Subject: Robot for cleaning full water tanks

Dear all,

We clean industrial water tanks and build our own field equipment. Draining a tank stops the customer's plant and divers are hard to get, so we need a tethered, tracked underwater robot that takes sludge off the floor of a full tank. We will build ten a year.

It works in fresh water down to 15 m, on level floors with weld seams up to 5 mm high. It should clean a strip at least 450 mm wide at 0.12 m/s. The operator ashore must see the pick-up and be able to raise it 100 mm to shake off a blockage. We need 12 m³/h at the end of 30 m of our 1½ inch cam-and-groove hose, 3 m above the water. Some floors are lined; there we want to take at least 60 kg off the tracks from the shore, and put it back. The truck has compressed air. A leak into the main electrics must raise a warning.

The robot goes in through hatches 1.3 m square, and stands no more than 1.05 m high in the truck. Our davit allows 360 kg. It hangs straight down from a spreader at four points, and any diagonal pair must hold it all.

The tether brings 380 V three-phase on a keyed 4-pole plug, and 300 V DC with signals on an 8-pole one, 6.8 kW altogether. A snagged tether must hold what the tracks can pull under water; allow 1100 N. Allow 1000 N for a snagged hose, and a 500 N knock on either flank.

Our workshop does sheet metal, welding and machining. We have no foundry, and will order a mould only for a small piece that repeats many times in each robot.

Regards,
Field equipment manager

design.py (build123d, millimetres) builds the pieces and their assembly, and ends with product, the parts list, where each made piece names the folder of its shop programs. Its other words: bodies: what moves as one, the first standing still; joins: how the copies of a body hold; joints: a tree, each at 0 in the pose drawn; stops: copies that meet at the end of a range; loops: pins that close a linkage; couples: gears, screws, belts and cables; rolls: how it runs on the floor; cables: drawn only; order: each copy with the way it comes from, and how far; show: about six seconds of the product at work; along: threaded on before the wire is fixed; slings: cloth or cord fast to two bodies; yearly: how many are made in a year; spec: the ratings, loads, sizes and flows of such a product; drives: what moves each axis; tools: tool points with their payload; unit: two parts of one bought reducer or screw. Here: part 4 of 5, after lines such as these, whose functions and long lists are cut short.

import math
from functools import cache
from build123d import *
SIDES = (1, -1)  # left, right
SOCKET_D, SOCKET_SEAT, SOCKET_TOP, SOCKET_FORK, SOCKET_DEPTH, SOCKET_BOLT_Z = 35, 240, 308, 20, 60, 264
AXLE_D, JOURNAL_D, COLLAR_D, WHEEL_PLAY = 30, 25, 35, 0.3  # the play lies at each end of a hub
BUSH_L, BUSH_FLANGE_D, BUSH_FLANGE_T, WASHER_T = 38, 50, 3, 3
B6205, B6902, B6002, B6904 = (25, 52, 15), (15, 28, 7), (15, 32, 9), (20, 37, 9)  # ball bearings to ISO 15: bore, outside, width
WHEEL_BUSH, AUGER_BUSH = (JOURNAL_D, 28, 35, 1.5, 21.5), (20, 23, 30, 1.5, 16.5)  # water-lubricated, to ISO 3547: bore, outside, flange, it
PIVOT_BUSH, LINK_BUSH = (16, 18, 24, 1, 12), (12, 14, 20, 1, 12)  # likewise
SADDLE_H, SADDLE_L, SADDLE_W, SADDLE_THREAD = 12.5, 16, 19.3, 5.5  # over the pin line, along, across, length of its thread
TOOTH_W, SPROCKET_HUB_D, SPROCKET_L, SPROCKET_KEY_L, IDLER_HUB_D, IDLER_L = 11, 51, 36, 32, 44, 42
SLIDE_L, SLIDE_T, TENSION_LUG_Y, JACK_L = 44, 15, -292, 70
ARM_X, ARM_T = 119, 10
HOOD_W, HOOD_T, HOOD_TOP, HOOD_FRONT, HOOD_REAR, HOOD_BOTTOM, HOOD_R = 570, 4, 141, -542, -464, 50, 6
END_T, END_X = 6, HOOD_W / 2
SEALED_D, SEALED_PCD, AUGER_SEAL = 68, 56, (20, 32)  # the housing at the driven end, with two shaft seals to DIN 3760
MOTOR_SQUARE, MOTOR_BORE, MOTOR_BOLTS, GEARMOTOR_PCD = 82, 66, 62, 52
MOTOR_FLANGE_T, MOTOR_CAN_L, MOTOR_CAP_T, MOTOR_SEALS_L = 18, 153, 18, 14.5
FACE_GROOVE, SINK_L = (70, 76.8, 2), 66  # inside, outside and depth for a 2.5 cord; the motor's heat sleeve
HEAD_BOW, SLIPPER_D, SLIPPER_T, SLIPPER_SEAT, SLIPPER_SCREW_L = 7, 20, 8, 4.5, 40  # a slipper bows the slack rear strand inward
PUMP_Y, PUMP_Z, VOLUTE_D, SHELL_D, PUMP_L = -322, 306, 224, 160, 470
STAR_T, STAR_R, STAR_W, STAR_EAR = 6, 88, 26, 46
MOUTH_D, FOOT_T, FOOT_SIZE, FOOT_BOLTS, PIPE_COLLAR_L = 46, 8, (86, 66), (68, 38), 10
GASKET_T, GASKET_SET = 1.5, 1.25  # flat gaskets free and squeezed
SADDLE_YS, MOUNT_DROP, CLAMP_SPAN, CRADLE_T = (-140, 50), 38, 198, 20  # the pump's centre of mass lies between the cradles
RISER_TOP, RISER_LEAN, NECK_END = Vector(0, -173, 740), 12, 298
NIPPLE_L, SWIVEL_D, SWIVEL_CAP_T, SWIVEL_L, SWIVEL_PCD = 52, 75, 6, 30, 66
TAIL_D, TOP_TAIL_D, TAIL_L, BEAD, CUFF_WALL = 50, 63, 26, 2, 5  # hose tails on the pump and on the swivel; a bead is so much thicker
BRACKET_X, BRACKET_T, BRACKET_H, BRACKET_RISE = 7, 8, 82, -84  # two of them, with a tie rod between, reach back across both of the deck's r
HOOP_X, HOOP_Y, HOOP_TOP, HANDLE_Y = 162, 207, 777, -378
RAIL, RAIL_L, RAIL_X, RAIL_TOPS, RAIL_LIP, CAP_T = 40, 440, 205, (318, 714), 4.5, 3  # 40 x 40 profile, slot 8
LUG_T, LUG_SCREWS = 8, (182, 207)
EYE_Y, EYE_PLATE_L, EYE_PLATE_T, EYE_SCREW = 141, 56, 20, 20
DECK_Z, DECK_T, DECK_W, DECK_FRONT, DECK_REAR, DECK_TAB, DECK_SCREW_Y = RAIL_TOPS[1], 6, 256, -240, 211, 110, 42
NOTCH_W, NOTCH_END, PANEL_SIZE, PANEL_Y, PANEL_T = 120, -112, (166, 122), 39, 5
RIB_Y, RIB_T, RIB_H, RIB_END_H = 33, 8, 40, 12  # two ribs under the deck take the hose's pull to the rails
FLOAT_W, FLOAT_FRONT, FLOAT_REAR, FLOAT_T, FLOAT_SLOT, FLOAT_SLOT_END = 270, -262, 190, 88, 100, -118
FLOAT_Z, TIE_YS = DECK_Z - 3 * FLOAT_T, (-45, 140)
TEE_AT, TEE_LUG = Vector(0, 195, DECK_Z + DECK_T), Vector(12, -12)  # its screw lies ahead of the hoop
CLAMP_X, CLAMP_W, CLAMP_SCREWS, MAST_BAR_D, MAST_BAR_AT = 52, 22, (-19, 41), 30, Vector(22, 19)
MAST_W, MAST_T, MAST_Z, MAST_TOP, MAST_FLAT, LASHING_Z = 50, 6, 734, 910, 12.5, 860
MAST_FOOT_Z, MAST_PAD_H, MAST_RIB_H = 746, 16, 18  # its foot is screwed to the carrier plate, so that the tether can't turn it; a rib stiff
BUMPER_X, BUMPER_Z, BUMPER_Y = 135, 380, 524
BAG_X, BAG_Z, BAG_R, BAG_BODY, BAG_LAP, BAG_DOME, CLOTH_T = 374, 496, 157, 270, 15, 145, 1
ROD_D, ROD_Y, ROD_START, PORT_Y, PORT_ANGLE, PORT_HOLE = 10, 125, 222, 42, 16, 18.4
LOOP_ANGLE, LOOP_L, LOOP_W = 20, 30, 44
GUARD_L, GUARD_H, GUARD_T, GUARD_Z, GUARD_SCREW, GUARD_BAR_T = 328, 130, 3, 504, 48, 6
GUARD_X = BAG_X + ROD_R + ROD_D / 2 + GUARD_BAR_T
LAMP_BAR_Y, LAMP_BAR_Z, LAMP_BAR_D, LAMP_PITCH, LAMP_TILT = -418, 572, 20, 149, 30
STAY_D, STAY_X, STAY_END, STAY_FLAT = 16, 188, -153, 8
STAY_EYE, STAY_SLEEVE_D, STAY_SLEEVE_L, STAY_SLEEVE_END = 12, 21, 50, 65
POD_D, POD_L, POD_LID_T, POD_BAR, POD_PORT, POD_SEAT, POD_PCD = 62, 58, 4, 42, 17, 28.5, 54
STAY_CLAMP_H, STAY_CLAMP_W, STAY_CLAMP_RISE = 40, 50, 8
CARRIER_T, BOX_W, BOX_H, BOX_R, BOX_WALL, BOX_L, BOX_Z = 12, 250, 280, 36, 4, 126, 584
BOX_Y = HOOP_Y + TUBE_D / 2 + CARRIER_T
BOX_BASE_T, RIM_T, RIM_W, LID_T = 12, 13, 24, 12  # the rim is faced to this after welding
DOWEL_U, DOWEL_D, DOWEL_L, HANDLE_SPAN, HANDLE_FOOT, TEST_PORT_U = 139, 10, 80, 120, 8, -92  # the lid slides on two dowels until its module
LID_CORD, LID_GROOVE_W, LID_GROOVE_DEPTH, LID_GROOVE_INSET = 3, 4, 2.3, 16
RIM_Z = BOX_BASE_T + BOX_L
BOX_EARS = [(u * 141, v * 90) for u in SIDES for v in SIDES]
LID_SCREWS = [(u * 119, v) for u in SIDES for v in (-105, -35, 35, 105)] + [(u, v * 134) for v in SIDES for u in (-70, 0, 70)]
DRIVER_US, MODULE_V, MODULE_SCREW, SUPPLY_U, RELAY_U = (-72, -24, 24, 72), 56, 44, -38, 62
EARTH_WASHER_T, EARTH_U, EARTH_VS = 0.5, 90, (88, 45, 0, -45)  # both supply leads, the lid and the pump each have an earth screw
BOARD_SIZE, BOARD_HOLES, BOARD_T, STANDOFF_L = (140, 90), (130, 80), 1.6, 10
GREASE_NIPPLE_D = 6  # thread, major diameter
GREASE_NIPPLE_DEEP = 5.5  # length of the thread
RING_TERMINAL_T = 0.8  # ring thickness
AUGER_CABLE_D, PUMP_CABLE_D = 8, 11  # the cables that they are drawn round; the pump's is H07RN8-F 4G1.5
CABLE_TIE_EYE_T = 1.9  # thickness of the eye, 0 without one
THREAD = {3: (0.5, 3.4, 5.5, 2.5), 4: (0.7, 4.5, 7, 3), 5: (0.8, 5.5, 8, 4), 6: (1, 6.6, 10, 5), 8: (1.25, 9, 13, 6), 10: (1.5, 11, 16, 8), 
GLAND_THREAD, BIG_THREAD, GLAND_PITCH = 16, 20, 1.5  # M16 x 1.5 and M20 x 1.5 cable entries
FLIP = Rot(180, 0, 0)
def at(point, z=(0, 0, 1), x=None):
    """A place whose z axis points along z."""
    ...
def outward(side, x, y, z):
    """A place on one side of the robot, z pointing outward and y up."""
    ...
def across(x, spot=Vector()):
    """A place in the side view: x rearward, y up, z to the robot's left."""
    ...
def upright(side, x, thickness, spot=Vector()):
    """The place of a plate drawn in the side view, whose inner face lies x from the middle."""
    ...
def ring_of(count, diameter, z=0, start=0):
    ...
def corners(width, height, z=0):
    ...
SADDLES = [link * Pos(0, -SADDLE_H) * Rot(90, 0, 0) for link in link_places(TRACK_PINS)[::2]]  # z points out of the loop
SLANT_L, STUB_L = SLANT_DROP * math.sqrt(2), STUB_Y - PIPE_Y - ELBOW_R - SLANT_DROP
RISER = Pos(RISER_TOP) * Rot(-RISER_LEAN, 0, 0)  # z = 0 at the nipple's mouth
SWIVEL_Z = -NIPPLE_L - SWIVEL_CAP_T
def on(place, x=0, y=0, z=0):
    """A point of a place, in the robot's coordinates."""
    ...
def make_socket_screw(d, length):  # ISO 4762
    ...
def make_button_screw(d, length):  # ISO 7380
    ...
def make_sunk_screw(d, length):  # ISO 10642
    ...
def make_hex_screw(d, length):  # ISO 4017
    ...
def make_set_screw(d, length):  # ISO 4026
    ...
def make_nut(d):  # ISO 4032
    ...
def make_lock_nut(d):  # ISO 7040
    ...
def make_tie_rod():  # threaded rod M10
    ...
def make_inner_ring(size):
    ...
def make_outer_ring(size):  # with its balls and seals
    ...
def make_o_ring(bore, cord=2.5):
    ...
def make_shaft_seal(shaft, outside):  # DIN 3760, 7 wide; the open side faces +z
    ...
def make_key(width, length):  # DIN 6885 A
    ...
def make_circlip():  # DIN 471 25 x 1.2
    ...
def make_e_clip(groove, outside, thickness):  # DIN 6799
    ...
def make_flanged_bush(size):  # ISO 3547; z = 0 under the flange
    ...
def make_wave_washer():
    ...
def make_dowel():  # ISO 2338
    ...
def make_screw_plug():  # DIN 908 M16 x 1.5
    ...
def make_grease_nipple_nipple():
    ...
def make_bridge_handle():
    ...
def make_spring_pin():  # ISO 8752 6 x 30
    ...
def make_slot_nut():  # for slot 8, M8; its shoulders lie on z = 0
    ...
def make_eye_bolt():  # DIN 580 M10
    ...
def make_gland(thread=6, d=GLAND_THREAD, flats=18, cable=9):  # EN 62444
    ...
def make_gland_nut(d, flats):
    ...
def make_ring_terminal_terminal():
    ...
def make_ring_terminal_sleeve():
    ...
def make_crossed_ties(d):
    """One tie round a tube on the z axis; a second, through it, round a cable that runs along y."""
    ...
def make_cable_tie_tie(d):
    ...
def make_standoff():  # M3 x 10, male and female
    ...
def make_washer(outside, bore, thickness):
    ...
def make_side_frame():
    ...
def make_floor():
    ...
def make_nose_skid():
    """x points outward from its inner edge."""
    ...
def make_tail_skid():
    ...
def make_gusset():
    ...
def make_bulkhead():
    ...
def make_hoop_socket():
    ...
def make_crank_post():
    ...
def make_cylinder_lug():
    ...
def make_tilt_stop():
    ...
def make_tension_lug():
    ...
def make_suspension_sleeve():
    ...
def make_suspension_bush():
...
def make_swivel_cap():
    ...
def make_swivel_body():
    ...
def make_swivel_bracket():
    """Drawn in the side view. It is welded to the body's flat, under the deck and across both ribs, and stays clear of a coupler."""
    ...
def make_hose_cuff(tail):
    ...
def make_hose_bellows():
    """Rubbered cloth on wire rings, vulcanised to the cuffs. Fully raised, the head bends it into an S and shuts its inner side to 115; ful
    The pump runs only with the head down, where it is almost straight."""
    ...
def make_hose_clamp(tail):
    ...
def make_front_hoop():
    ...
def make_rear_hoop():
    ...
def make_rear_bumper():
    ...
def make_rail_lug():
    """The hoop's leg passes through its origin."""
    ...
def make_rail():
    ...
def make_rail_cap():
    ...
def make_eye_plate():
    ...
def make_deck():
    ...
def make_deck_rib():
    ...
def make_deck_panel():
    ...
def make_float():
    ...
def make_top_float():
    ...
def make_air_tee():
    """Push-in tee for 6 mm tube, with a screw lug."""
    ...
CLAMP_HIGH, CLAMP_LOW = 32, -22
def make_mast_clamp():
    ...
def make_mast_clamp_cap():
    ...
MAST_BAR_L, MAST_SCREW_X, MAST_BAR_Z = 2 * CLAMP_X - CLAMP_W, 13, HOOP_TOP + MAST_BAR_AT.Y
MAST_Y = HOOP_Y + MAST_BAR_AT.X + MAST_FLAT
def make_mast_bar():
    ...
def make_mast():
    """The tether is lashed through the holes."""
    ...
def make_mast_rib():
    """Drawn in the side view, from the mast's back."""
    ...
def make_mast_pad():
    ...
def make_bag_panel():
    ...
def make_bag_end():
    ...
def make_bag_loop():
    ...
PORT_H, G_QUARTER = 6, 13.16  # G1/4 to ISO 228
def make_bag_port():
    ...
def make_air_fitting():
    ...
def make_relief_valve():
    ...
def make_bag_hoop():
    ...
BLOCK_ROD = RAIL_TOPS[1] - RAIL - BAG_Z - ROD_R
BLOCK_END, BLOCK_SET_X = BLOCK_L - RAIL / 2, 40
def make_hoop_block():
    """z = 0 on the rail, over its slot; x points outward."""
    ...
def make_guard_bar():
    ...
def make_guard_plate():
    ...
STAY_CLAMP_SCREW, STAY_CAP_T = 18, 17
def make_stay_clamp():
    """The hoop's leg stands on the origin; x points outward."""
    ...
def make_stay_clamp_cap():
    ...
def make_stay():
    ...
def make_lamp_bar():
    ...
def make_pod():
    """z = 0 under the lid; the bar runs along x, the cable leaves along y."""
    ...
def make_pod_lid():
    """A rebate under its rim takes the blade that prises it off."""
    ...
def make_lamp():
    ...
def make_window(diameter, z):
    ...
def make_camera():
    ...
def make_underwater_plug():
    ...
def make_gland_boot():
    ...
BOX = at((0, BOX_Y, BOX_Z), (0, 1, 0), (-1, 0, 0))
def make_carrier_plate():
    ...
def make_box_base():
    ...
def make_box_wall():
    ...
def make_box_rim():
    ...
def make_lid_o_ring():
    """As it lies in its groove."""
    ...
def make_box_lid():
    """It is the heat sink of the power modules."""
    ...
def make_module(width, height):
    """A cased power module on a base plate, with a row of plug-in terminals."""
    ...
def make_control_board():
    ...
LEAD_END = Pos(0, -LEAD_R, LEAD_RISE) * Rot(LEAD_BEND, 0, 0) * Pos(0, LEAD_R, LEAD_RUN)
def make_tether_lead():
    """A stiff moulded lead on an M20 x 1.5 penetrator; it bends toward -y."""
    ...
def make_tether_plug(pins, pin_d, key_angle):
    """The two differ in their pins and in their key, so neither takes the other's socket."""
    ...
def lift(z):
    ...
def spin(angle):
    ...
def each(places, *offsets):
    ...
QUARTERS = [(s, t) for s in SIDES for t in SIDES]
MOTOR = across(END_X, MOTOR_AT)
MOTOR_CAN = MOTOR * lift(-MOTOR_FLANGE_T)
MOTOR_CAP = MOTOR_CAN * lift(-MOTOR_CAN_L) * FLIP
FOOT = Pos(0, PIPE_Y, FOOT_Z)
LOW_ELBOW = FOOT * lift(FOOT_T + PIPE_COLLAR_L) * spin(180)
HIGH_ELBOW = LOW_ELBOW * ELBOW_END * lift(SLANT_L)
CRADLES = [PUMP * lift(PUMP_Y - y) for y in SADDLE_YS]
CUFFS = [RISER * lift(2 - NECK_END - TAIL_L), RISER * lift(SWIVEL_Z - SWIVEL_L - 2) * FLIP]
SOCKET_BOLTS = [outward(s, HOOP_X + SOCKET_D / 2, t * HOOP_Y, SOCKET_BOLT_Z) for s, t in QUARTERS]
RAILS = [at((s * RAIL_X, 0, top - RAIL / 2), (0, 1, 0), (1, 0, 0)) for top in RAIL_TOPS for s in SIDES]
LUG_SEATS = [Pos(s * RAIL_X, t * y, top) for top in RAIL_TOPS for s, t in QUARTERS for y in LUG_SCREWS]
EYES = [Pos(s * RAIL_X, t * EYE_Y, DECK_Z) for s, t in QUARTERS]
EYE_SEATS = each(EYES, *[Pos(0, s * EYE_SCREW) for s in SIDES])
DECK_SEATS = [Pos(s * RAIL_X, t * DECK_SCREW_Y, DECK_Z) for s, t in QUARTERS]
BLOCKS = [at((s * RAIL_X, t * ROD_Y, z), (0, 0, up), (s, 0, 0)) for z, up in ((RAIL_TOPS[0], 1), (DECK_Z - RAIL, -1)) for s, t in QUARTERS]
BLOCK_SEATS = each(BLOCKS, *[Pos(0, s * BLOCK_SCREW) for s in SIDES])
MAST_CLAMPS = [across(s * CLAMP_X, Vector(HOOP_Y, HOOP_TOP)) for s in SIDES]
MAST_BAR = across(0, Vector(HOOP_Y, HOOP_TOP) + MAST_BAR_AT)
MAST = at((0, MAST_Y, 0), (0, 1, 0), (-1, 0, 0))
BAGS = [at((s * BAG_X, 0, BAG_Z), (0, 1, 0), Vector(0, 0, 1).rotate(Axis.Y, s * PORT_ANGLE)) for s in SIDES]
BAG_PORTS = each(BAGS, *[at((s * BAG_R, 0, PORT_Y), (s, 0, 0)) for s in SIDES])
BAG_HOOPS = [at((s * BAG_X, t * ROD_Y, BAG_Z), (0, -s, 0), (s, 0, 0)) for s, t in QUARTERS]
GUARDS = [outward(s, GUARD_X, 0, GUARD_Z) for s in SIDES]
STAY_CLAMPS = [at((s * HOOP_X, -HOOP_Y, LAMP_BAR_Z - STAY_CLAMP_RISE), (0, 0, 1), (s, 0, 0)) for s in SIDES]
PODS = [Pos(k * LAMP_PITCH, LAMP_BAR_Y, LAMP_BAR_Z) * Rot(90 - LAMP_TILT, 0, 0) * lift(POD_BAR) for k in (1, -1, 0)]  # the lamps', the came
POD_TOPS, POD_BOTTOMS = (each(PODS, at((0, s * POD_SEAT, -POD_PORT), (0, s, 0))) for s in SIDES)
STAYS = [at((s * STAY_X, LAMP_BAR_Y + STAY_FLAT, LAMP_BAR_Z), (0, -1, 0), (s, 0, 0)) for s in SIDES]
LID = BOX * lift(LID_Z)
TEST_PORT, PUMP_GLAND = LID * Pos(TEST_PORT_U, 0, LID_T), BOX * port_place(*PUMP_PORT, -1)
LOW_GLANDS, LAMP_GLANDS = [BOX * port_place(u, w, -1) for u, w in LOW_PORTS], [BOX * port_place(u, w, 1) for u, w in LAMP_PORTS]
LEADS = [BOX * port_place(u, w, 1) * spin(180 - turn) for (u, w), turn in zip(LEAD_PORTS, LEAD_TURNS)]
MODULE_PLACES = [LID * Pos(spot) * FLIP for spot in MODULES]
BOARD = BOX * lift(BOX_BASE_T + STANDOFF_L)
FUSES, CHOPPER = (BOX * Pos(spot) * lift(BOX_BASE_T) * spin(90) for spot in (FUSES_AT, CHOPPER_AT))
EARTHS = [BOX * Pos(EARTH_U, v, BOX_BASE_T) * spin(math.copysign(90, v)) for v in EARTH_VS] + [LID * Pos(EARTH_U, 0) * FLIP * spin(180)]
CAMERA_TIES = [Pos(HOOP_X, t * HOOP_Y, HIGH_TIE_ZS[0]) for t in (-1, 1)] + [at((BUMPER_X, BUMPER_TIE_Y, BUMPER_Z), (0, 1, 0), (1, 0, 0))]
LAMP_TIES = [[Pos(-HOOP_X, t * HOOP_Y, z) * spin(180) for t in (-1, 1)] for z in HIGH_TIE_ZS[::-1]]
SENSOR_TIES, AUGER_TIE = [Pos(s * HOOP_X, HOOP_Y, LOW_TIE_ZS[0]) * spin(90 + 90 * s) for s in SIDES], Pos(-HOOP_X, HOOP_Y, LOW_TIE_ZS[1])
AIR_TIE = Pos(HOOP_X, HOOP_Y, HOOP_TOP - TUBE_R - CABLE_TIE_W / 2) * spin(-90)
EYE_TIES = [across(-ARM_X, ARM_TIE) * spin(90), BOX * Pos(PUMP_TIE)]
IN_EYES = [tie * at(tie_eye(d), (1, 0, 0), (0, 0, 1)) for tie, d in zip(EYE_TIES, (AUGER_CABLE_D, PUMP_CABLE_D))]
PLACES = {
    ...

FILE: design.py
    "Motor O-ring": each([MOTOR_CAN, MOTOR_CAP], lift(FACE_GROOVE[2] / 2)),
    "Motor housing": [MOTOR_CAN],
    "Motor screw": each([MOTOR], *corners(MOTOR_BOLTS, MOTOR_BOLTS, END_T)),
    "Motor cap": [MOTOR_CAP],
    "Motor cap screw": each([MOTOR_CAP], *corners(MOTOR_BOLTS, MOTOR_BOLTS, MOTOR_CAP_T - 6.5)),
    "Motor plug": [MOTOR_CAP * lift(MOTOR_CAP_T)],
    # Pump and pipes
    "Pump": [PUMP],
    "Pump cradle": each(CRADLES, spin(180)),
    "Pump clamp": CRADLES,
    "Pump clamp screw": each(CRADLES, *[at((s * CRADLE_SCREW_X, CRADLE_EAR + 30, 0), (0, 1, 0)) for s in SIDES]),
    "Mount screw": [outward(s, ARM_X + ARM_T, y, PUMP_Z - MOUNT_DROP) for y in SADDLE_YS for s in SIDES],
    "Star gasket": [PUMP * lift((GASKET_SET - GASKET_T) / 2)],
    "Star plate": [PUMP * lift(GASKET_SET)],
    "Star screw": [PUMP * Pos(spot) * lift(GASKET_SET + STAR_T) for spot in STAR_BOLTS],
    "Pipe stub": [PUMP * lift(GASKET_SET + STAR_T)],
    "Elbow": [LOW_ELBOW, HIGH_ELBOW],
    "Slant pipe": [LOW_ELBOW * ELBOW_END],
    "Pipe foot": [FOOT],
    "Pipe collar": [FOOT * lift(FOOT_T)],
    "Foot gasket": [FOOT * lift(-(GASKET_SET + GASKET_T) / 2)],
    "Foot screw": each([FOOT], *corners(*FOOT_BOLTS, FOOT_T)),
    "Foot nut": each([FOOT], *each(corners(*FOOT_BOLTS, -GASKET_SET - HOOD_T), FLIP)),
    "Hose cuff": CUFFS[:1],
    "Top cuff": CUFFS[1:],
    "Hose bellows": [RISER * lift(-NECK_END)],
    "Hose clamp": each(CUFFS[:1], lift(4) * spin(90)),
    "Top clamp": each(CUFFS[1:], lift(4) * spin(45)),
    "Swivel body": [RISER],
    "Nipple": [RISER],
    "Swivel O-ring": [RISER * lift(SWIVEL_Z - 15.7)],
    "Swivel cap": [RISER],

    "Swivel cap screw": each([RISER], *ring_of(4, SWIVEL_PCD, -NIPPLE_L, 45)),
    "Swivel bracket": [upright(s, BRACKET_X, BRACKET_T) for s in SIDES],
    # Upper frame
    "Front hoop": [Pos(0, -HOOP_Y)],
    "Rear hoop": [Pos(0, HOOP_Y)],
    "Socket bolt": SOCKET_BOLTS,
    "Socket nut": each(SOCKET_BOLTS, lift(-SOCKET_D) * FLIP),
    "Rail lug": [at((s * HOOP_X, t * HOOP_Y, top + LUG_T / 2), (0, 0, s * t), (s, 0, 0)) for t in SIDES for top in RAIL_TOPS for s in SIDES],
    "Rail": RAILS,
    "Rail cap": each(RAILS, lift(RAIL_L / 2), FLIP * lift(RAIL_L / 2)),
    "Slot nut": each(LUG_SEATS + EYE_SEATS + DECK_SEATS + BLOCK_SEATS, lift(-RAIL_LIP)),
    "Lug screw": each(LUG_SEATS, lift(LUG_T)),
    "Eye plate": EYES,
    "Eye plate screw": each(EYE_SEATS, lift(EYE_PLATE_T)),
    "Eye bolt": each(EYES, lift(EYE_PLATE_T)),
    "Deck": [lift(DECK_Z)],
    "Deck rib": [at((0, s * RIB_Y, DECK_Z), (0, -1, 0), (1, 0, 0)) for s in SIDES],
    "Deck screw": each(DECK_SEATS, lift(DECK_T)),
    "Deck panel": [Pos(0, PANEL_Y, DECK_Z)],
    "Float": [lift(FLOAT_Z + k * FLOAT_T) for k in range(2)],
    "Top float": [lift(DECK_Z - FLOAT_T)],
    "Tie rod": [Pos(0, y, DECK_Z + DECK_T + 14) for y in TIE_YS],
    "Float washer": [Pos(0, y, FLOAT_Z) * FLIP for y in TIE_YS],
    "Tie nut": [place for y in TIE_YS for place in (Pos(0, y, DECK_Z + DECK_T), Pos(0, y, FLOAT_Z - WASHER_T) * FLIP)],
    "Air tee": [Pos(TEE_AT)],
    "Tee screw": [Pos(TEE_AT + TEE_LUG) * lift(6)],
    "Mast clamp": MAST_CLAMPS,
    "Mast clamp cap": MAST_CLAMPS,
    "Mast clamp screw": each(MAST_CLAMPS, *[at((x, CLAMP_HIGH - 6.5, 0), (0, 1, 0)) for x in CLAMP_SCREWS]),
    "Mast bar": [MAST_BAR],
    "Mast bar screw": each([MAST_BAR], lift(CLAMP_X + CLAMP_W / 2), FLIP * lift(CLAMP_X + CLAMP_W / 2)),
    "Mast": [MAST],
    "Mast rib": [across(0, Vector(MAST_Y + MAST_T, 0))],
    "Mast pad": [MAST * Pos(0, MAST_FOOT_Z, BOX_Y - MAST_Y)],
    "Mast foot screw": [MAST * Pos(s * MAST_SCREW_X, MAST_FOOT_Z, MAST_T) for s in SIDES],
    "Mast screw": [MAST_BAR * at((MAST_FLAT + MAST_T, 0, s * MAST_SCREW_X), (1, 0, 0)) for s in SIDES],
    "Carrier plate": [BOX],
    "Rear bumper": [lift(BUMPER_Z)],
    # Lift bags
    "Bag panel": BAGS,
    "Bag end": each(BAGS, lift(BAG_BODY / 2), FLIP * lift(BAG_BODY / 2)),
    "Bag loop": each(BAG_HOOPS, spin(90 - LOOP_ANGLE), spin(LOOP_ANGLE - 90)),
    "Bag port": BAG_PORTS,
    "Air fitting": each(BAG_PORTS[::2], lift(PORT_H)),
    "Relief valve": each(BAG_PORTS[1::2], lift(PORT_H)),
    "Bag hoop": BAG_HOOPS,
    "Hoop block": BLOCKS,
    "Block screw": each(BLOCK_SEATS, lift(15)),
    "Block set screw": each(BLOCKS, Pos(BLOCK_SET_X, 0, BLOCK_ROD + ROD_D / 2 + 8)),
    "Guard bar": [outward(s, GUARD_X - GUARD_BAR_T, t * ROD_Y, GUARD_Z) for s, t in QUARTERS],
    "Guard plate": GUARDS,
    "Guard screw": each(GUARDS, *corners(2 * ROD_Y, 2 * GUARD_SCREW, GUARD_T)),
    # Lamp bar
    "Stay clamp": STAY_CLAMPS,
    "Stay clamp cap": each(STAY_CLAMPS, lift(-STAY_CLAMP_RISE)),
    "Stay clamp screw": each(STAY_CLAMPS, *[at((-0.5 - STAY_CAP_T, s * STAY_CLAMP_SCREW, -STAY_CLAMP_RISE), (-1, 0, 0)) for s in SIDES]),
    "Stay set screw": each(STAY_CLAMPS, Pos(STAY_X - HOOP_X, 0, STAY_CLAMP_RISE - STAY_D / 2 - 16) * FLIP),
    "Stay": STAYS,
    "Stay sleeve": each(STAYS, lift(-STAY_SLEEVE_END)),
    "Lamp bar": [across(0, Vector(LAMP_BAR_Y, LAMP_BAR_Z))],
    "Stay screw": [at((s * STAY_X, LAMP_BAR_Y - LAMP_BAR_D / 2, LAMP_BAR_Z), (0, -1, 0)) for s in SIDES],
    "Pod": PODS,
    "Pod set screw": each(PODS, at((0, -LAMP_BAR_D / 2 - 16, -POD_BAR), (0, -1, 0))),
    "Pod lid": PODS,
    "Pod O-ring": each(PODS, lift(-3.7)),
    "Pod screw": each(PODS, *ring_of(2, POD_PCD, POD_LID_T)),
    "Lamp": POD_BOTTOMS[:2],
    "Camera": POD_BOTTOMS[2:],
    "Lamp gland": POD_TOPS[:2],
    "Camera plug": POD_TOPS[2:],
    # Electronics housing
    "Box base": [BOX],
    "Box wall": [BOX],
    "Box rim": [BOX * lift(RIM_Z)],
    "Box screw": [BOX * Pos(u, v, BOX_BASE_T) for u, v in BOX_EARS],
    "Lid O-ring": [LID * lift(LID_GROOVE_DEPTH / 2)],
    "Box lid": [LID],
    "Lid screw": [LID * Pos(u, v, LID_T) for u, v in LID_SCREWS],
    "Lid dowel": each([BOX], *ring_of(2, 2 * DOWEL_U, RIM_Z)),
    "Lid handle": [LID * lift(LID_T)],
    "Handle screw": each([LID], *ring_of(2, HANDLE_SPAN, LID_T + HANDLE_FOOT)),
    "Test plug": [TEST_PORT * lift(1.5)],
    "Plug seal": [TEST_PORT],
    "Motor driver": MODULE_PLACES[:4],
    "Converter": MODULE_PLACES[4:5],
    "Pump relay": MODULE_PLACES[5:],
    "Fuse block": [FUSES],
    "Brake chopper": [CHOPPER],
    "Earth washer": EARTHS,
    "Earth terminal": each(EARTHS, lift(EARTH_WASHER_T)),
    "Earth screw": each(EARTHS, lift(EARTH_WASHER_T + RING_TERMINAL_T)),
    "Module screw": each([*MODULE_PLACES, FUSES, CHOPPER], *[Pos(0, s * MODULE_SCREW, 3) for s in SIDES]),
    "Standoff": each([BOX], *corners(*BOARD_HOLES, BOX_BASE_T)),
    "Control board": [BOARD],
    "Board screw": each([BOARD], *corners(*BOARD_HOLES, BOARD_T)),
    "Box gland": LOW_GLANDS + LAMP_GLANDS,
    "Pump gland": [PUMP_GLAND],
    "Gland nut": each(LOW_GLANDS + LAMP_GLANDS, lift(-BOX_WALL) * FLIP),
    "Lead nut": each([*LEADS, PUMP_GLAND], lift(-BOX_WALL) * FLIP),
    "Tether lead": LEADS[:1],
    "Tether plug": each(LEADS[:1], LEAD_END),
    "Signal lead": LEADS[1:],
    "Signal plug": each(LEADS[1:], LEAD_END),
    # Cable ties
    "Cable tie": [*CAMERA_TIES, *LAMP_TIES[0], *LAMP_TIES[1], AUGER_TIE],
    "Sensor tie": SENSOR_TIES,
    "Air tube tie": [AIR_TIE],
    "Eye tie": IN_EYES[:1],
    "Pump tie": IN_EYES[1:],
    "Tie screw": each(EYE_TIES, lift(CABLE_TIE_EYE_T)),
}
for twin, name in {"Output bearing race": "Output bearing", "Rotor bearing race": "Rotor bearing", "Auger ball bearing race": "Auger ball bearing", "Motor bearing race": "Motor bearing", "Pump motor": "Pump", "Pump stator": "Pump",
                   "Pump seal": "Pump", "Pump bearings": "Pump", "Impeller": "Pump", "Lamp window": "Lamp", "Camera window": "Camera", "Gland boot": "Lamp gland", "Earth sleeve": "Earth terminal"}.items():
    PLACES[twin] = PLACES[name]  # parts of one bought unit; a race is a bearing's inner ring


if __name__ == "__main__":
    assembly = Compound(children=[
        *[place * make_side_frame() for place in PLACES["Side frame"]],  # Side frame
        *[place * make_floor() for place in PLACES["Floor"]],  # Floor
        *[place * make_nose_skid() for place in PLACES["Nose skid"]],  # Nose skid
        *[place * make_tail_skid() for place in PLACES["Tail skid"]],  # Tail skid
        *[place * make_gusset() for place in PLACES["Gusset"]],  # Gusset
        *[place * make_bulkhead() for place in PLACES["Bulkhead"]],  # Bulkhead
        *[place * make_hoop_socket() for place in PLACES["Hoop socket"]],  # Hoop socket
        *[place * make_crank_post() for place in PLACES["Crank post"]],  # Crank post
        *[place * make_cylinder_lug() for place in PLACES["Cylinder lug"]],  # Cylinder lug
        *[place * make_tension_lug() for place in PLACES["Tension lug"]],  # Tension lug
        *[place * make_tilt_stop() for place in PLACES["Tilt stop"]],  # Tilt stop
        *[place * make_suspension_sleeve() for place in PLACES["Suspension sleeve"]],  # Suspension sleeve
        *[place * make_suspension_bush() for place in PLACES["Suspension bush"]],  # Suspension bush
        *[place * make_washer(BUSH_FLANGE_D, AXLE_D + 0.4, WASHER_T) for place in PLACES["Thrust washer"]],  # Thrust washer
        *[place * make_washer(BUSH_FLANGE_D, 10.5, WASHER_T) for place in PLACES["Bush washer"]],  # Bush washer
        *[place * make_hex_screw(10, 20) for place in PLACES["Axle screw"]],  # Axle screw
        *[place * make_wheel_axle() for place in PLACES["Wheel axle"]],  # Wheel axle
        *[place * make_wheel_hub() for place in PLACES["Wheel hub"]],  # Wheel hub
        *[place * make_tyre() for place in PLACES["Tyre"]],  # Tyre
        *[place * make_flanged_bush(WHEEL_BUSH) for place in PLACES["Wheel bearing"]],  # Wheel bearing
        *[place * make_washer(COLLAR_D, 10.5, WASHER_T) for place in PLACES["End washer"]],  # End washer
        *[place * make_hex_screw(10, 20) for place in PLACES["End screw"]],  # End screw
        *[place * make_idler() for place in PLACES["Idler"]],  # Idler
        *[place * make_idler_axle() for place in PLACES["Idler axle"]],  # Idler axle
        *[place * make_tension_slide() for place in PLACES["Tension slide"]],  # Tension slide
        *[place * make_hex_screw(12, 45) for place in PLACES["Idler screw"]],  # Idler screw
        *[place * make_hex_screw(8, JACK_L) for place in PLACES["Jack screw"]],  # Jack screw
        *[place * make_nut(8) for place in PLACES["Jack nut"]],  # Jack nut
        *[place * make_guide_post() for place in PLACES["Guide post"]],  # Guide post
        *[place * make_track_guide() for place in PLACES["Track guide"]],  # Track guide
        *[place * make_hex_screw(10, 20) for place in PLACES["Guide screw"]],  # Guide screw
        *[place * make_track_chain() for place in PLACES["Track chain"]],  # Track chain
        *[place * make_track_shoe() for place in PLACES["Track shoe"]],  # Track shoe
        *[place * make_sunk_screw(5, 12) for place in PLACES["Shoe screw"]],  # Shoe screw
        *[place * make_drive_housing() for place in PLACES["Drive housing"]],  # Drive housing
        *[place * make_socket_screw(8, 25) for place in PLACES["Drive bolt"]],  # Drive bolt
        *[place * make_outer_ring(B6205) for place in PLACES["Output bearing"]],  # Output bearing
        *[place * make_inner_ring(B6205) for place in PLACES["Output bearing race"]],  # Output bearing race
        *[place * make_output_shaft() for place in PLACES["Output shaft"]],  # Output shaft
        *[place * make_circlip() for place in PLACES["Circlip"]],  # Circlip
        *[place * make_washer(B6205[1] - 0.4, 44, 2) for place in PLACES["Seal spacer"]],  # Seal spacer
        *[place * make_shaft_seal(25, 52) for place in PLACES["Output seal"]],  # Output seal
        *[place * make_key(6, SPROCKET_KEY_L) for place in PLACES["Sprocket key"]],  # Sprocket key
        *[place * make_drive_sprocket() for place in PLACES["Drive sprocket"]],  # Drive sprocket
        *[place * make_washer(30, 8.5, WASHER_T) for place in PLACES["Sprocket washer"]],  # Sprocket washer
        *[place * make_hex_screw(8, 16) for place in PLACES["Sprocket screw"]],  # Sprocket screw
        *[place * make_strain_wave_cup_flexspline() for place in PLACES["Flexspline"]],  # Flexspline
        *[place * make_socket_screw(5, 14) for place in PLACES["Flexspline screw"]],  # Flexspline screw
        *[place * make_strain_wave_cup_circular_spline() for place in PLACES["Circular spline"]],  # Circular spline
        *[place * make_strain_wave_cup_wave_generator() for place in PLACES["Wave generator"]],  # Wave generator
        *[place * make_motor_carrier() for place in PLACES["Motor carrier"]],  # Motor carrier
        *[place * make_socket_screw(5, 55) for place in PLACES["Carrier screw"]],  # Carrier screw
        *[place * make_stator() for place in PLACES["Stator"]],  # Stator
        *[place * make_windings() for place in PLACES["Windings"]],  # Windings
        *[place * make_rotor() for place in PLACES["Rotor"]],  # Rotor
        *[place * make_rotor_shaft() for place in PLACES["Rotor shaft"]],  # Rotor shaft
        *[place * make_outer_ring(B6902) for place in PLACES["Rotor bearing"]],  # Rotor bearing
        *[place * make_inner_ring(B6902) for place in PLACES["Rotor bearing race"]],  # Rotor bearing race
        *[place * make_key(5, 16) for place in PLACES["Rotor key"]],  # Rotor key
        *[place * make_washer(20, 4.5, WASHER_T) for place in PLACES["Rotor washer"]],  # Rotor washer
        *[place * make_socket_screw(4, 12) for place in PLACES["Rotor screw"]],  # Rotor screw
        *[place * make_magnet() for place in PLACES["Encoder magnet"]],  # Encoder magnet
        *[place * make_encoder() for place in PLACES["Encoder"]],  # Encoder
        *[place * make_wave_washer() for place in PLACES["Wave washer"]],  # Wave washer
        *[place * make_drive_cover() for place in PLACES["Drive cover"]],  # Drive cover
        *[place * make_o_ring(106) for place in PLACES["Cover O-ring"]],  # Cover O-ring
        *[place * make_button_screw(4, 12) for place in PLACES["Cover screw"]],  # Cover screw
        *[place * make_gland() for place in PLACES["Drive gland"]],  # Drive gland
        *[place * make_head_arm() for place in PLACES["Head arm"]],  # Head arm
        *[place * make_gauge_axle() for place in PLACES["Gauge axle"]],  # Gauge axle
        *[place * make_gauge_wheel() for place in PLACES["Gauge wheel"]],  # Gauge wheel
        *[place * make_hex_screw(10, 25) for place in PLACES["Gauge screw"]],  # Gauge screw
        *[place * make_cross_bar() for place in PLACES["Cross bar"]],  # Cross bar
        *[place * make_link_lug() for place in PLACES["Link lug"]],  # Link lug
        *[place * make_flanged_bush(PIVOT_BUSH) for place in PLACES["Pivot bush"]],  # Pivot bush
        *[place * make_pivot_stub() for place in PLACES["Pivot stub"]],  # Pivot stub
        *[place * make_socket_screw(6, 16) for place in PLACES["Stub screw"]],  # Stub screw
        *[place * make_flanged_bush(LINK_BUSH) for place in PLACES["Link bush"]],  # Link bush
        *[place * make_bell_crank() for place in PLACES["Bell crank"]],  # Bell crank
        *[place * make_crank_hub() for place in PLACES["Crank hub"]],  # Crank hub
        *[place * make_crank_pin() for place in PLACES["Crank pin"]],  # Crank pin
        *[place * make_e_clip(12, 23, 1.3) for place in PLACES["Crank clip"]],  # Crank clip
        *[place * make_tilt_link() for place in PLACES["Tilt link"]],  # Tilt link
        *[place * make_link_spacer() for place in PLACES["Link spacer"]],  # Link spacer
        *[place * make_link_pin() for place in PLACES["Link pin"]],  # Link pin
        *[place * make_e_clip(9, 18.5, 1.1) for place in PLACES["Link clip"]],  # Link clip
        *[place * make_tilt_cylinder() for place in PLACES["Tilt cylinder"]],  # Tilt cylinder
        *[place * make_tilt_rod() for place in PLACES["Tilt rod"]],  # Tilt rod
        *[place * make_limit_sensor() for place in PLACES["Limit sensor"]],  # Limit sensor
        *[place * make_hood() for place in PLACES["Hood"]],  # Hood
        *[place * make_visor() for place in PLACES["Visor"]],  # Visor
        *[place * make_visor_strap() for place in PLACES["Visor strap"]],  # Visor strap
        *[place * make_end_plate() for place in PLACES["End plate"]],  # End plate
        *[place * make_drive_plate() for place in PLACES["Drive plate"]],  # Drive plate
        *[place * make_scraper_lip() for place in PLACES["Scraper lip"]],  # Scraper lip
        *[place * make_lip_strip() for place in PLACES["Lip strip"]],  # Lip strip
        *[place * make_button_screw(4, 14) for place in PLACES["Lip screw"]],  # Lip screw
        *[place * make_auger_core() for place in PLACES["Auger core"]],  # Auger core
        *[place * make_flight(True) for place in PLACES["Left flight"]],  # Left flight
        *[place * make_flight(False) for place in PLACES["Right flight"]],  # Right flight
        *[place * make_auger_bearing_housing() for place in PLACES["Auger bearing housing"]],  # Auger bearing housing
        *[place * make_flanged_bush(AUGER_BUSH) for place in PLACES["Auger bearing"]],  # Auger bearing
        *[place * make_auger_seal_housing() for place in PLACES["Auger seal housing"]],  # Auger seal housing
        *[place * make_shaft_seal(*AUGER_SEAL) for place in PLACES["Auger seal"]],  # Auger seal
        *[place * make_outer_ring(B6904) for place in PLACES["Auger ball bearing"]],  # Auger ball bearing
        *[place * make_inner_ring(B6904) for place in PLACES["Auger ball bearing race"]],  # Auger ball bearing race
        *[place * make_sunk_screw(5, 12) for place in PLACES["Sunk housing screw"]],  # Sunk housing screw
        *[place * make_button_screw(5, 16) for place in PLACES["Housing screw"]],  # Housing screw
        *[place * make_drive_stub() for place in PLACES["Drive stub"]],  # Drive stub
        *[place * make_idle_stub() for place in PLACES["Idle stub"]],  # Idle stub
        *[place * make_spring_pin() for place in PLACES["Spring pin"]],  # Spring pin
        *[place * make_key(5, 20) for place in PLACES["Head key"]],  # Head key
        *[place * make_head_sprocket() for place in PLACES["Head sprocket"]],  # Head sprocket
        *[place * make_set_screw(5, 6) for place in PLACES["Sprocket set screw"]],  # Sprocket set screw
        *[place * make_head_chain() for place in PLACES["Head chain"]],  # Head chain
        *[place * make_chain_case() for place in PLACES["Chain case"]],  # Chain case
        *[place * make_case_gasket() for place in PLACES["Case gasket"]],  # Case gasket
        *[place * make_chain_slipper() for place in PLACES["Chain slipper"]],  # Chain slipper
        *[place * make_set_screw(6, SLIPPER_SCREW_L) for place in PLACES["Slipper screw"]],  # Slipper screw
        *[place * make_nut(6) for place in PLACES["Slipper nut"]],  # Slipper nut
        *[place * make_button_screw(4, 10) for place in PLACES["Case screw"]],  # Case screw
        *[place * make_grease_nipple_nipple() for place in PLACES["Grease nipple"]],  # Grease nipple
        *[place * make_motor_flange() for place in PLACES["Motor flange"]],  # Motor flange
        *[place * make_shaft_seal(15, 26) for place in PLACES["Motor seal"]],  # Motor seal
        *[place * make_outer_ring(B6002) for place in PLACES["Motor bearing"]],  # Motor bearing
        *[place * make_inner_ring(B6002) for place in PLACES["Motor bearing race"]],  # Motor bearing race
        *[place * make_sprocket_spacer() for place in PLACES["Sprocket spacer"]],  # Sprocket spacer
        *[place * make_gearmotor() for place in PLACES["Gearmotor"]],  # Gearmotor
        *[place * make_gearmotor_shaft() for place in PLACES["Gearmotor shaft"]],  # Gearmotor shaft
        *[place * make_socket_screw(5, 25) for place in PLACES["Gearmotor screw"]],  # Gearmotor screw
        *[place * make_washer(10, 5.7, 1) for place in PLACES["Bonded seal"]],  # Bonded seal
        *[place * make_button_screw(5, 8) for place in PLACES["Vent screw"]],  # Vent screw
        *[place * make_heat_sleeve() for place in PLACES["Heat sleeve"]],  # Heat sleeve
        *[place * make_o_ring(FACE_GROOVE[0]) for place in PLACES["Motor O-ring"]],  # Motor O-ring
        *[place * make_motor_housing() for place in PLACES["Motor housing"]],  # Motor housing
        *[place * make_sunk_screw(6, 35) for place in PLACES["Motor screw"]],  # Motor screw
        *[place * make_motor_cap() for place in PLACES["Motor cap"]],  # Motor cap
        *[place * make_socket_screw(6, 25) for place in PLACES["Motor cap screw"]],  # Motor cap screw
        *[place * make_underwater_plug() for place in PLACES["Motor plug"]],  # Motor plug
        *[place * make_pump_casing() for place in PLACES["Pump"]],  # Pump
        *[place * make_pump_motor() for place in PLACES["Pump motor"]],  # Pump motor
        *[place * make_pump_stator() for place in PLACES["Pump stator"]],  # Pump stator
        *[place * make_pump_seal() for place in PLACES["Pump seal"]],  # Pump seal
        *[place * make_pump_bearings() for place in PLACES["Pump bearings"]],  # Pump bearings
        *[place * make_pump_rotor() for place in PLACES["Impeller"]],  # Impeller
        *[place * make_pump_cradle() for place in PLACES["Pump cradle"]],  # Pump cradle
        *[place * make_pump_clamp() for place in PLACES["Pump clamp"]],  # Pump clamp
        *[place * make_socket_screw(8, 65) for place in PLACES["Pump clamp screw"]],  # Pump clamp screw
        *[place * make_socket_screw(8, 25) for place in PLACES["Mount screw"]],  # Mount screw
        *[place * make_star_gasket() for place in PLACES["Star gasket"]],  # Star gasket
        *[place * make_star_plate() for place in PLACES["Star plate"]],  # Star plate
        *[place * make_hex_screw(8, 20) for place in PLACES["Star screw"]],  # Star screw
        *[place * make_pipe(STUB_L) for place in PLACES["Pipe stub"]],  # Pipe stub
        *[place * make_elbow() for place in PLACES["Elbow"]],  # Elbow
        *[place * make_pipe(SLANT_L) for place in PLACES["Slant pipe"]],  # Slant pipe
        *[place * make_pipe_foot(FOOT_T) for place in PLACES["Pipe foot"]],  # Pipe foot
        *[place * make_pipe(PIPE_COLLAR_L) for place in PLACES["Pipe collar"]],  # Pipe collar
        *[place * make_pipe_foot(GASKET_T) for place in PLACES["Foot gasket"]],  # Foot gasket
        *[place * make_socket_screw(6, 20) for place in PLACES["Foot screw"]],  # Foot screw
        *[place * make_nut(6) for place in PLACES["Foot nut"]],  # Foot nut
        *[place * make_hose_cuff(TAIL_D) for place in PLACES["Hose cuff"]],  # Hose cuff
        *[place * make_hose_cuff(TOP_TAIL_D) for place in PLACES["Top cuff"]],  # Top cuff
        *[place * make_hose_bellows() for place in PLACES["Hose bellows"]],  # Hose bellows
        *[place * make_hose_clamp(TAIL_D) for place in PLACES["Hose clamp"]],  # Hose clamp
        *[place * make_hose_clamp(TOP_TAIL_D) for place in PLACES["Top clamp"]],  # Top clamp
        *[place * make_swivel_body() for place in PLACES["Swivel body"]],  # Swivel body
        *[place * make_nipple() for place in PLACES["Nipple"]],  # Nipple
        *[place * make_o_ring(46) for place in PLACES["Swivel O-ring"]],  # Swivel O-ring
        *[place * make_swivel_cap() for place in PLACES["Swivel cap"]],  # Swivel cap
        *[place * make_socket_screw(4, 12) for place in PLACES["Swivel cap screw"]],  # Swivel cap screw
        *[place * make_swivel_bracket() for place in PLACES["Swivel bracket"]],  # Swivel bracket
        *[place * make_front_hoop() for place in PLACES["Front hoop"]],  # Front hoop
        *[place * make_rear_hoop() for place in PLACES["Rear hoop"]],  # Rear hoop
        *[place * make_hex_screw(8, 45) for place in PLACES["Socket bolt"]],  # Socket bolt
        *[place * make_lock_nut(8) for place in PLACES["Socket nut"]],  # Socket nut
        *[place * make_rail_lug() for place in PLACES["Rail lug"]],  # Rail lug
        *[place * make_rail() for place in PLACES["Rail"]],  # Rail
        *[place * make_rail_cap() for place in PLACES["Rail cap"]],  # Rail cap
        *[place * make_slot_nut() for place in PLACES["Slot nut"]],  # Slot nut
        *[place * make_hex_screw(8, 18) for place in PLACES["Lug screw"]],  # Lug screw
        *[place * make_eye_plate() for place in PLACES["Eye plate"]],  # Eye plate
        *[place * make_socket_screw(8, 30) for place in PLACES["Eye plate screw"]],  # Eye plate screw
        *[place * make_eye_bolt() for place in PLACES["Eye bolt"]],  # Eye bolt
        *[place * make_deck() for place in PLACES["Deck"]],  # Deck
        *[place * make_deck_rib() for place in PLACES["Deck rib"]],  # Deck rib
        *[place * make_button_screw(8, 16) for place in PLACES["Deck screw"]],  # Deck screw
        *[place * make_deck_panel() for place in PLACES["Deck panel"]],  # Deck panel
        *[place * make_float() for place in PLACES["Float"]],  # Float
        *[place * make_top_float() for place in PLACES["Top float"]],  # Top float
        *[place * make_tie_rod() for place in PLACES["Tie rod"]],  # Tie rod
        *[place * make_washer(BUSH_FLANGE_D, 10.5, WASHER_T) for place in PLACES["Float washer"]],  # Float washer
        *[place * make_lock_nut(10) for place in PLACES["Tie nut"]],  # Tie nut
        *[place * make_air_tee() for place in PLACES["Air tee"]],  # Air tee
        *[place * make_button_screw(4, 10) for place in PLACES["Tee screw"]],  # Tee screw
        *[place * make_mast_clamp() for place in PLACES["Mast clamp"]],  # Mast clamp
        *[place * make_mast_clamp_cap() for place in PLACES["Mast clamp cap"]],  # Mast clamp cap
        *[place * make_socket_screw(6, 40) for place in PLACES["Mast clamp screw"]],  # Mast clamp screw
        *[place * make_mast_bar() for place in PLACES["Mast bar"]],  # Mast bar
        *[place * make_socket_screw(8, 35) for place in PLACES["Mast bar screw"]],  # Mast bar screw
        *[place * make_mast() for place in PLACES["Mast"]],  # Mast
        *[place * make_mast_rib() for place in PLACES["Mast rib"]],  # Mast rib
        *[place * make_mast_pad() for place in PLACES["Mast pad"]],  # Mast pad
        *[place * make_socket_screw(6, 25) for place in PLACES["Mast foot screw"]],  # Mast foot screw
        *[place * make_socket_screw(6, 16) for place in PLACES["Mast screw"]],  # Mast screw
        *[place * make_carrier_plate() for place in PLACES["Carrier plate"]],  # Carrier plate
        *[place * make_rear_bumper() for place in PLACES["Rear bumper"]],  # Rear bumper
        *[place * make_bag_panel() for place in PLACES["Bag panel"]],  # Bag panel
        *[place * make_bag_end() for place in PLACES["Bag end"]],  # Bag end
        *[place * make_bag_loop() for place in PLACES["Bag loop"]],  # Bag loop
        *[place * make_bag_port() for place in PLACES["Bag port"]],  # Bag port
        *[place * make_air_fitting() for place in PLACES["Air fitting"]],  # Air fitting
        *[place * make_relief_valve() for place in PLACES["Relief valve"]],  # Relief valve
        *[place * make_bag_hoop() for place in PLACES["Bag hoop"]],  # Bag hoop
        *[place * make_hoop_block() for place in PLACES["Hoop block"]],  # Hoop block
        *[place * make_socket_screw(8, 25) for place in PLACES["Block screw"]],  # Block screw
        *[place * make_set_screw(8, 8) for place in PLACES["Block set screw"]],  # Block set screw
        *[place * make_guard_bar() for place in PLACES["Guard bar"]],  # Guard bar
        *[place * make_guard_plate() for place in PLACES["Guard plate"]],  # Guard plate
        *[place * make_button_screw(6, 10) for place in PLACES["Guard screw"]],  # Guard screw
        *[place * make_stay_clamp() for place in PLACES["Stay clamp"]],  # Stay clamp
        *[place * make_stay_clamp_cap() for place in PLACES["Stay clamp cap"]],  # Stay clamp cap
        *[place * make_socket_screw(6, 30) for place in PLACES["Stay clamp screw"]],  # Stay clamp screw
        *[place * make_set_screw(8, 16) for place in PLACES["Stay set screw"]],  # Stay set screw
        *[place * make_stay() for place in PLACES["Stay"]],  # Stay
        *[place * make_washer(STAY_SLEEVE_D, STAY_D - 1, STAY_SLEEVE_L) for place in PLACES["Stay sleeve"]],  # Stay sleeve

        *[place * make_lamp_bar() for place in PLACES["Lamp bar"]],  # Lamp bar
        *[place * make_button_screw(8, 30) for place in PLACES["Stay screw"]],  # Stay screw
        *[place * make_pod() for place in PLACES["Pod"]],  # Pod
        *[place * make_set_screw(8, 16) for place in PLACES["Pod set screw"]],  # Pod set screw
        *[place * make_pod_lid() for place in PLACES["Pod lid"]],  # Pod lid
        *[place * make_o_ring(42) for place in PLACES["Pod O-ring"]],  # Pod O-ring
        *[place * make_button_screw(3, 10) for place in PLACES["Pod screw"]],  # Pod screw
        *[place * make_lamp() for place in PLACES["Lamp"]],  # Lamp
        *[place * make_window(56, 62) for place in PLACES["Lamp window"]],  # Lamp window
        *[place * make_camera() for place in PLACES["Camera"]],  # Camera
        *[place * make_window(22, 44) for place in PLACES["Camera window"]],  # Camera window
        *[place * make_gland() for place in PLACES["Lamp gland"]],  # Lamp gland
        *[place * make_gland_boot() for place in PLACES["Gland boot"]],  # Gland boot
        *[place * make_underwater_plug() for place in PLACES["Camera plug"]],  # Camera plug
        *[place * make_box_base() for place in PLACES["Box base"]],  # Box base
        *[place * make_box_wall() for place in PLACES["Box wall"]],  # Box wall
        *[place * make_box_rim() for place in PLACES["Box rim"]],  # Box rim
        *[place * make_socket_screw(8, 25) for place in PLACES["Box screw"]],  # Box screw
        *[place * make_lid_o_ring() for place in PLACES["Lid O-ring"]],  # Lid O-ring
        *[place * make_box_lid() for place in PLACES["Box lid"]],  # Box lid
        *[place * make_socket_screw(5, 18) for place in PLACES["Lid screw"]],  # Lid screw
        *[place * make_dowel() for place in PLACES["Lid dowel"]],  # Lid dowel
        *[place * make_bridge_handle() for place in PLACES["Lid handle"]],  # Lid handle
        *[place * make_socket_screw(5, 14) for place in PLACES["Handle screw"]],  # Handle screw
        *[place * make_screw_plug() for place in PLACES["Test plug"]],  # Test plug
        *[place * make_washer(24, 16.7, 1.5) for place in PLACES["Plug seal"]],  # Plug seal
        *[place * make_module(42, 28) for place in PLACES["Motor driver"]],  # Motor driver
        *[place * make_module(120, 45) for place in PLACES["Converter"]],  # Converter
        *[place * make_module(74, 35) for place in PLACES["Pump relay"]],  # Pump relay
        *[place * make_module(72, 45) for place in PLACES["Fuse block"]],  # Fuse block
        *[place * make_module(42, 20) for place in PLACES["Brake chopper"]],  # Brake chopper
        *[place * make_washer(8, 4.3, EARTH_WASHER_T) for place in PLACES["Earth washer"]],  # Earth washer
        *[place * make_ring_terminal_terminal() for place in PLACES["Earth terminal"]],  # Earth terminal
        *[place * make_ring_terminal_sleeve() for place in PLACES["Earth sleeve"]],  # Earth sleeve
        *[place * make_button_screw(4, 6) for place in PLACES["Earth screw"]],  # Earth screw
        *[place * make_button_screw(4, 8) for place in PLACES["Module screw"]],  # Module screw
        *[place * make_standoff() for place in PLACES["Standoff"]],  # Standoff
        *[place * make_control_board() for place in PLACES["Control board"]],  # Control board
        *[place * make_button_screw(3, 6) for place in PLACES["Board screw"]],  # Board screw
        *[place * make_gland(10) for place in PLACES["Box gland"]],  # Box gland
        *[place * make_gland(10, BIG_THREAD, 24, PUMP_CABLE_D) for place in PLACES["Pump gland"]],  # Pump gland
        *[place * make_gland_nut(GLAND_THREAD, 19) for place in PLACES["Gland nut"]],  # Gland nut
        *[place * make_gland_nut(BIG_THREAD, 24) for place in PLACES["Lead nut"]],  # Lead nut
        *[place * make_tether_lead() for place in PLACES["Tether lead"]],  # Tether lead
        *[place * make_tether_plug(4, 4, 45) for place in PLACES["Tether plug"]],  # Tether plug
        *[place * make_tether_lead() for place in PLACES["Signal lead"]],  # Signal lead
        *[place * make_tether_plug(8, 2.5, 202.5) for place in PLACES["Signal plug"]],  # Signal plug
        *[place * make_crossed_ties(7) for place in PLACES["Cable tie"]],  # Cable tie
        *[place * make_crossed_ties(5) for place in PLACES["Sensor tie"]],  # Sensor tie
        *[place * make_crossed_ties(6) for place in PLACES["Air tube tie"]],  # Air tube tie
        *[place * make_cable_tie_tie(AUGER_CABLE_D) for place in PLACES["Eye tie"]],  # Eye tie
        *[place * make_cable_tie_tie(PUMP_CABLE_D) for place in PLACES["Pump tie"]],  # Pump tie
        *[place * make_button_screw(5, 10) for place in PLACES["Tie screw"]],  # Tie screw
    ])

# Made pieces, by material and finish. The 420 bar is bought hardened and tempered to 800 MPa.
MADE = {
    ("stainless steel 304", "satin stainless steel"): ["Side frame", "Floor", "Nose skid", "Tail skid", "Gusset", "Bulkhead", "Hoop socket", "Crank post", "Cylinder lug", "Tension lug",
        "Suspension sleeve", "Thrust washer", "Bush washer", "Wheel axle", "End washer", "Tilt stop", "Idler axle", "Tension slide", "Guide post", "Track guide", "Drive housing",
        "Seal spacer", "Sprocket washer", "Rotor shaft", "Rotor washer", "Drive cover", "Head arm", "Link lug", "Pivot stub", "Bell crank", "Crank pin", "Tilt link", "Link spacer", "Link pin",
        "Gauge axle", "End plate", "Drive plate", "Lip strip", "Auger core", "Left flight", "Right flight", "Auger bearing housing", "Auger seal housing", "Idle stub", "Sprocket spacer", "Pump cradle", "Pump clamp", "Star plate",
        "Pipe stub", "Slant pipe", "Pipe collar", "Pipe foot", "Swivel body", "Swivel bracket", "Deck rib", "Front hoop", "Rear hoop", "Rail lug", "Deck", "Mast clamp", "Mast clamp cap", "Mast bar", "Mast", "Mast rib", "Mast pad", "Carrier plate", "Rear bumper",
        "Guard bar", "Guard plate", "Stay clamp", "Stay clamp cap", "Box base", "Box lid"],
    ("stainless steel 304", "polished stainless steel"): ["Cross bar", "Hood", "Visor", "Visor strap", "Eye plate", "Bag hoop", "Hoop block", "Stay", "Lamp bar", "Box wall", "Box rim"],
    ("stainless steel 420", "satin stainless steel"): ["Output shaft", "Drive sprocket", "Drive stub"],
    ("aluminium 6061-T6", "anodised aluminium"): ["Motor carrier", "Chain case", "Heat sleeve", "Motor cap", "Nipple"],
    ("aluminium 6061-T6", "#4068d8 paint"): ["Pod", "Pod lid"],
    ("stainless steel 304", "#4068d8 paint"): ["Wheel hub"],
    ("aluminium 6061-T6", "#2a5c9c paint"): ["Motor flange", "Motor housing"],
    ("aluminium 6063-T6", "anodised aluminium"): ["Rail"],
    ("phosphor bronze", "bronze"): ["Crank hub"],
    ("TPU", "#30302c rubber"): ["Suspension bush"],
    ("rubber NR", "black rubber"): ["Tyre", "Scraper lip"],
    ("rubber NBR", "black rubber"): ["Star gasket", "Foot gasket", "Case gasket"],
    ("acetal (POM)", "#2c448c plastic"): ["Idler"],
    ("acetal (POM)", "black plastic"): ["Gauge wheel"],
    ("acetal (POM)", "#9a9c98 plastic"): ["Swivel cap", "Chain slipper"],
    ("PA6-GF30", "#34488e plastic"): ["Track shoe"],
    ("acrylic", "#a8222a plastic"): ["Deck panel"],
    ("foam", "#dc9c08 plastic"): ["Float", "Top float"],
    ("fabric", "#f8341a plastic"): ["Bag panel", "Bag loop"],
    ("PVC", "#f8341a plastic"): ["Bag end", "Bag port"],
    ("FR4", "green plastic"): ["Control board"],
}

STANDARD = {
    "Axle screw": "ISO4017 M10x20", "End screw": "ISO4017 M10x20", "Idler screw": "ISO4017 M12x45", "Gauge screw": "ISO4017 M10x25",
    "Jack screw": "ISO4017 M8x70", "Jack nut": "ISO4032 M8", "Guide screw": "ISO4017 M10x20", "Drive bolt": "ISO4762 M8x25", "Output bearing": "BEARING 6205", "Output bearing race": "BEARING 6205",
    "Sprocket screw": "ISO4017 M8x16", "Rotor bearing": "BEARING 6902", "Rotor bearing race": "BEARING 6902", "Rotor screw": "ISO4762 M4x12", "Cover screw": "ISO7380 M4x12",
    "Stub screw": "ISO4762 M6x16", "Crank clip": "DIN6799 12", "Link clip": "DIN6799 9", "Lip screw": "ISO7380 M4x14", "Slipper screw": "ISO4026 M6x40", "Slipper nut": "ISO4032 M6",
    "Sunk housing screw": "ISO10642 M5x12", "Housing screw": "ISO7380 M5x16", "Sprocket set screw": "ISO4026 M5x6", "Case screw": "ISO7380 M4x10", "Gearmotor screw": "ISO4762 M5x25",
    "Motor bearing": "BEARING 6002", "Motor bearing race": "BEARING 6002", "Motor screw": "ISO10642 M6x35", "Motor cap screw": "ISO4762 M6x25", "Pump clamp screw": "ISO4762 M8x65", "Mount screw": "ISO4762 M8x25", "Star screw": "ISO4017 M8x20",
    "Foot screw": "ISO4762 M6x20", "Foot nut": "ISO4032 M6", "Swivel cap screw": "ISO4762 M4x12", "Socket bolt": "ISO4017 M8x45", "Socket nut": "ISO7040 M8",
    "Lug screw": "ISO4017 M8x18", "Eye plate screw": "ISO4762 M8x30", "Deck screw": "ISO7380 M8x16", "Tie rod": "ROD M10x300", "Tie nut": "ISO7040 M10", "Tee screw": "ISO7380 M4x10",
    "Mast clamp screw": "ISO4762 M6x40", "Mast bar screw": "ISO4762 M8x35", "Mast screw": "ISO4762 M6x16", "Mast foot screw": "ISO4762 M6x25", "Block screw": "ISO4762 M8x25", "Block set screw": "ISO4026 M8x8",
    "Guard screw": "ISO7380 M6x10", "Stay clamp screw": "ISO4762 M6x30", "Stay set screw": "ISO4026 M8x16", "Stay screw": "ISO7380 M8x30", "Pod set screw": "ISO4026 M8x16",
    "Pod screw": "ISO7380 M3x10", "Box screw": "ISO4762 M8x25", "Lid screw": "ISO4762 M5x18", "Earth screw": "ISO7380 M4x6", "Module screw": "ISO7380 M4x8", "Board screw": "ISO7380 M3x6",
    "Tie screw": "ISO7380 M5x10", "Vent screw": "ISO7380 M5x8", "Lid dowel": "ISO2338 10x80", "Handle screw": "ISO4762 M5x14",
}


def made(name, material, finish):
    return {"folder": name.lower().replace(" ", "_"), "material": material, "finish": finish}


def bought(what, material, finish, grams, *threads, **more):
    return {"bought": what, "material": material, "finish": finish, "grams": grams, "threads": list(threads), **more}


def stud(d, length, pitch=None):
    return {"male": True, "d": d, "pitch": pitch or THREAD[d][0], "from": [0, 0, 0], "to": [0, 0, -length]}


def socket(d, depth, place, pitch=None):
    return {"male": False, "d": d, "pitch": pitch or THREAD[d][0], "from": list(on(place)), "to": list(on(place, z=-depth))}


A2, C1, BRIGHT, NBR, BLACK = "stainless steel 304", "stainless steel 420", "stainless steel", "rubber NBR", "black plastic"
REDUCER, TORQUE_MOTOR = "strain wave reducer, cup component set 32, 80 to 1, 118 N m", "frameless torque motor 85 x 13, bore 51, 48 V, 1.4 N m at 2400 rpm, Hall sensors"
ACTUATOR = "sealed electric linear actuator 24 V 180 W, 6000 N, 10 mm/s, stroke 75, self-locking to 12 kN, with end switches and potentiometer"
GEARMOTOR = "brushless planetary gear motor 48 V 200 W, 30 to 1, 17 N m, 100 rpm"
AUGER_BALL_BEARING = "stainless deep groove ball bearing 6904, 20 x 37 x 9, open"
HOSE = "bellows hose of rubbered cloth on wire rings, with cuffs, bore 50 and 63, 105 to 235 between the cuffs, 3 bar"
SLUDGE_PUMP, LAMP, CAMERA = "submersible motor pump 380 V 3.7 kW, vortex impeller, 30 m3/h at 15 m, with built-in thermal cut-out", "underwater LED lamp 24 V 18 W", "underwater camera 24 V 3 W"
TETHER_LEAD = "power inlet: moulded underwater lead with keyed 4-pole supply connector, earth leading, 600 V 15 A"
SIGNAL_LEAD = "power and signal inlet: moulded underwater lead with keyed 8-pole supply connector, earth leading, 600 V 15 A"
LAMP_GLAND, PUMP_BLUE = "cable gland M16 x 1.5, IP68, with bend guard", "#17508e paint"
PORT_STUD = stud(GLAND_THREAD, 6, GLAND_PITCH)
TIES, RING_TERMINAL = "two cable ties 4.8 x 200, crossed, nylon, 220 N", "crimp ring terminal M4, blue, 1.5-2.5 mm2"

PIECES = {
    **{name: made(name, *stock) for stock, names in MADE.items() for name in names},
    **{name: {"bought": what, "material": C1 if what.startswith(("BEARING", "DIN6799")) else A2, "finish": BRIGHT} for name, what in STANDARD.items()},
    "Float washer": made("Bush washer", A2, BRIGHT),
    "Track chain": bought("stainless plate-top roller chain 12B-1, hardened pins and bushes, 3 kN working load, 86 links with a riveted closing link, painted plates 104 x 4 tapped M5", C1, "#34488e paint", 6900, *[socket(5, SADDLE_THREAD, saddle) for saddle in SADDLES]),
    "Wheel bearing": bought("polymer flanged bush 25 x 28 x 21.5, for use under water", "acetal (POM)", "grey plastic", 4.65),
    "Auger bearing": bought("polymer flanged bush 20 x 23 x 16.5, for use under water", "acetal (POM)", "grey plastic", 3),
    "Auger ball bearing": bought(AUGER_BALL_BEARING, C1, BRIGHT, 25),
    "Auger ball bearing race": bought(AUGER_BALL_BEARING, C1, BRIGHT, 12),
    "Auger seal": bought("radial shaft seal DIN 3760 20 x 32 x 7, NBR, pressure lip for 5 bar", NBR, "black rubber", 6),
    "Grease nipple": bought("grease nipple M6, DIN 71412 A, straight", A2, BRIGHT, 3.1, stud(GREASE_NIPPLE_D, GREASE_NIPPLE_DEEP)),
    "Shoe screw": {"bought": "ISO10642 M5x12", "material": A2, "finish": "blackened steel"},
    **{name: {"bought": what, "material": "alloy steel 42CrMo4", "finish": "blackened steel"} for name, what in (("Flexspline screw", "ISO4762 M5x14"), ("Carrier screw", "ISO4762 M5x55"))},  # class 12.9, in the dry
    "Circlip": bought("external circlip DIN 471 25 x 1.2", "spring steel", "blackened steel", 2, flexible=True),
    "Wave washer": bought("wave spring washer for a bearing of 28, 27.6 x 23 x 0.3, 40 N", "spring steel", "bright steel", 0.43, flexible=True),
    "Output seal": bought("radial shaft seal DIN 3760 25 x 52 x 7, NBR, pressure lip for 5 bar", NBR, "black rubber", 17),
    "Sprocket key": bought("parallel key DIN 6885 A 6 x 6 x 32", C1, BRIGHT, 9),
    "Rotor key": bought("parallel key DIN 6885 A 5 x 5 x 16", A2, BRIGHT, 3),
    "Head key": bought("parallel key DIN 6885 A 5 x 5 x 20", C1, BRIGHT, 4),
    "Circular spline": bought(REDUCER, "cast iron", "grey steel", 445),
    "Flexspline": bought(REDUCER, "alloy steel", "bright steel", 178),
    "Wave generator": bought(REDUCER, "bearing steel", "bright steel", 267),
    "Stator": bought(TORQUE_MOTOR, "electrical steel M270-35A", "steel", 164),
    "Windings": bought(TORQUE_MOTOR, "copper", "copper", 168),
    "Rotor": bought(TORQUE_MOTOR, "steel C45", "nickel", 120),
    "Encoder magnet": bought("encoder disc magnet 6 x 3, N35H, magnetised across its diameter", "neodymium", "nickel", 0.64),
    "Encoder": bought("on-axis magnetic encoder module 5 V, 12 bit", "FR4", "green plastic", 4),
    "Cover O-ring": {"bought": "ORING 106x2.5", "material": NBR},
    "Swivel O-ring": {"bought": "ORING 46x2.5", "material": NBR},
    "Pod O-ring": {"bought": "ORING 42x2.5", "material": NBR},
    "Motor O-ring": {"bought": "ORING 70x2.5", "material": NBR},
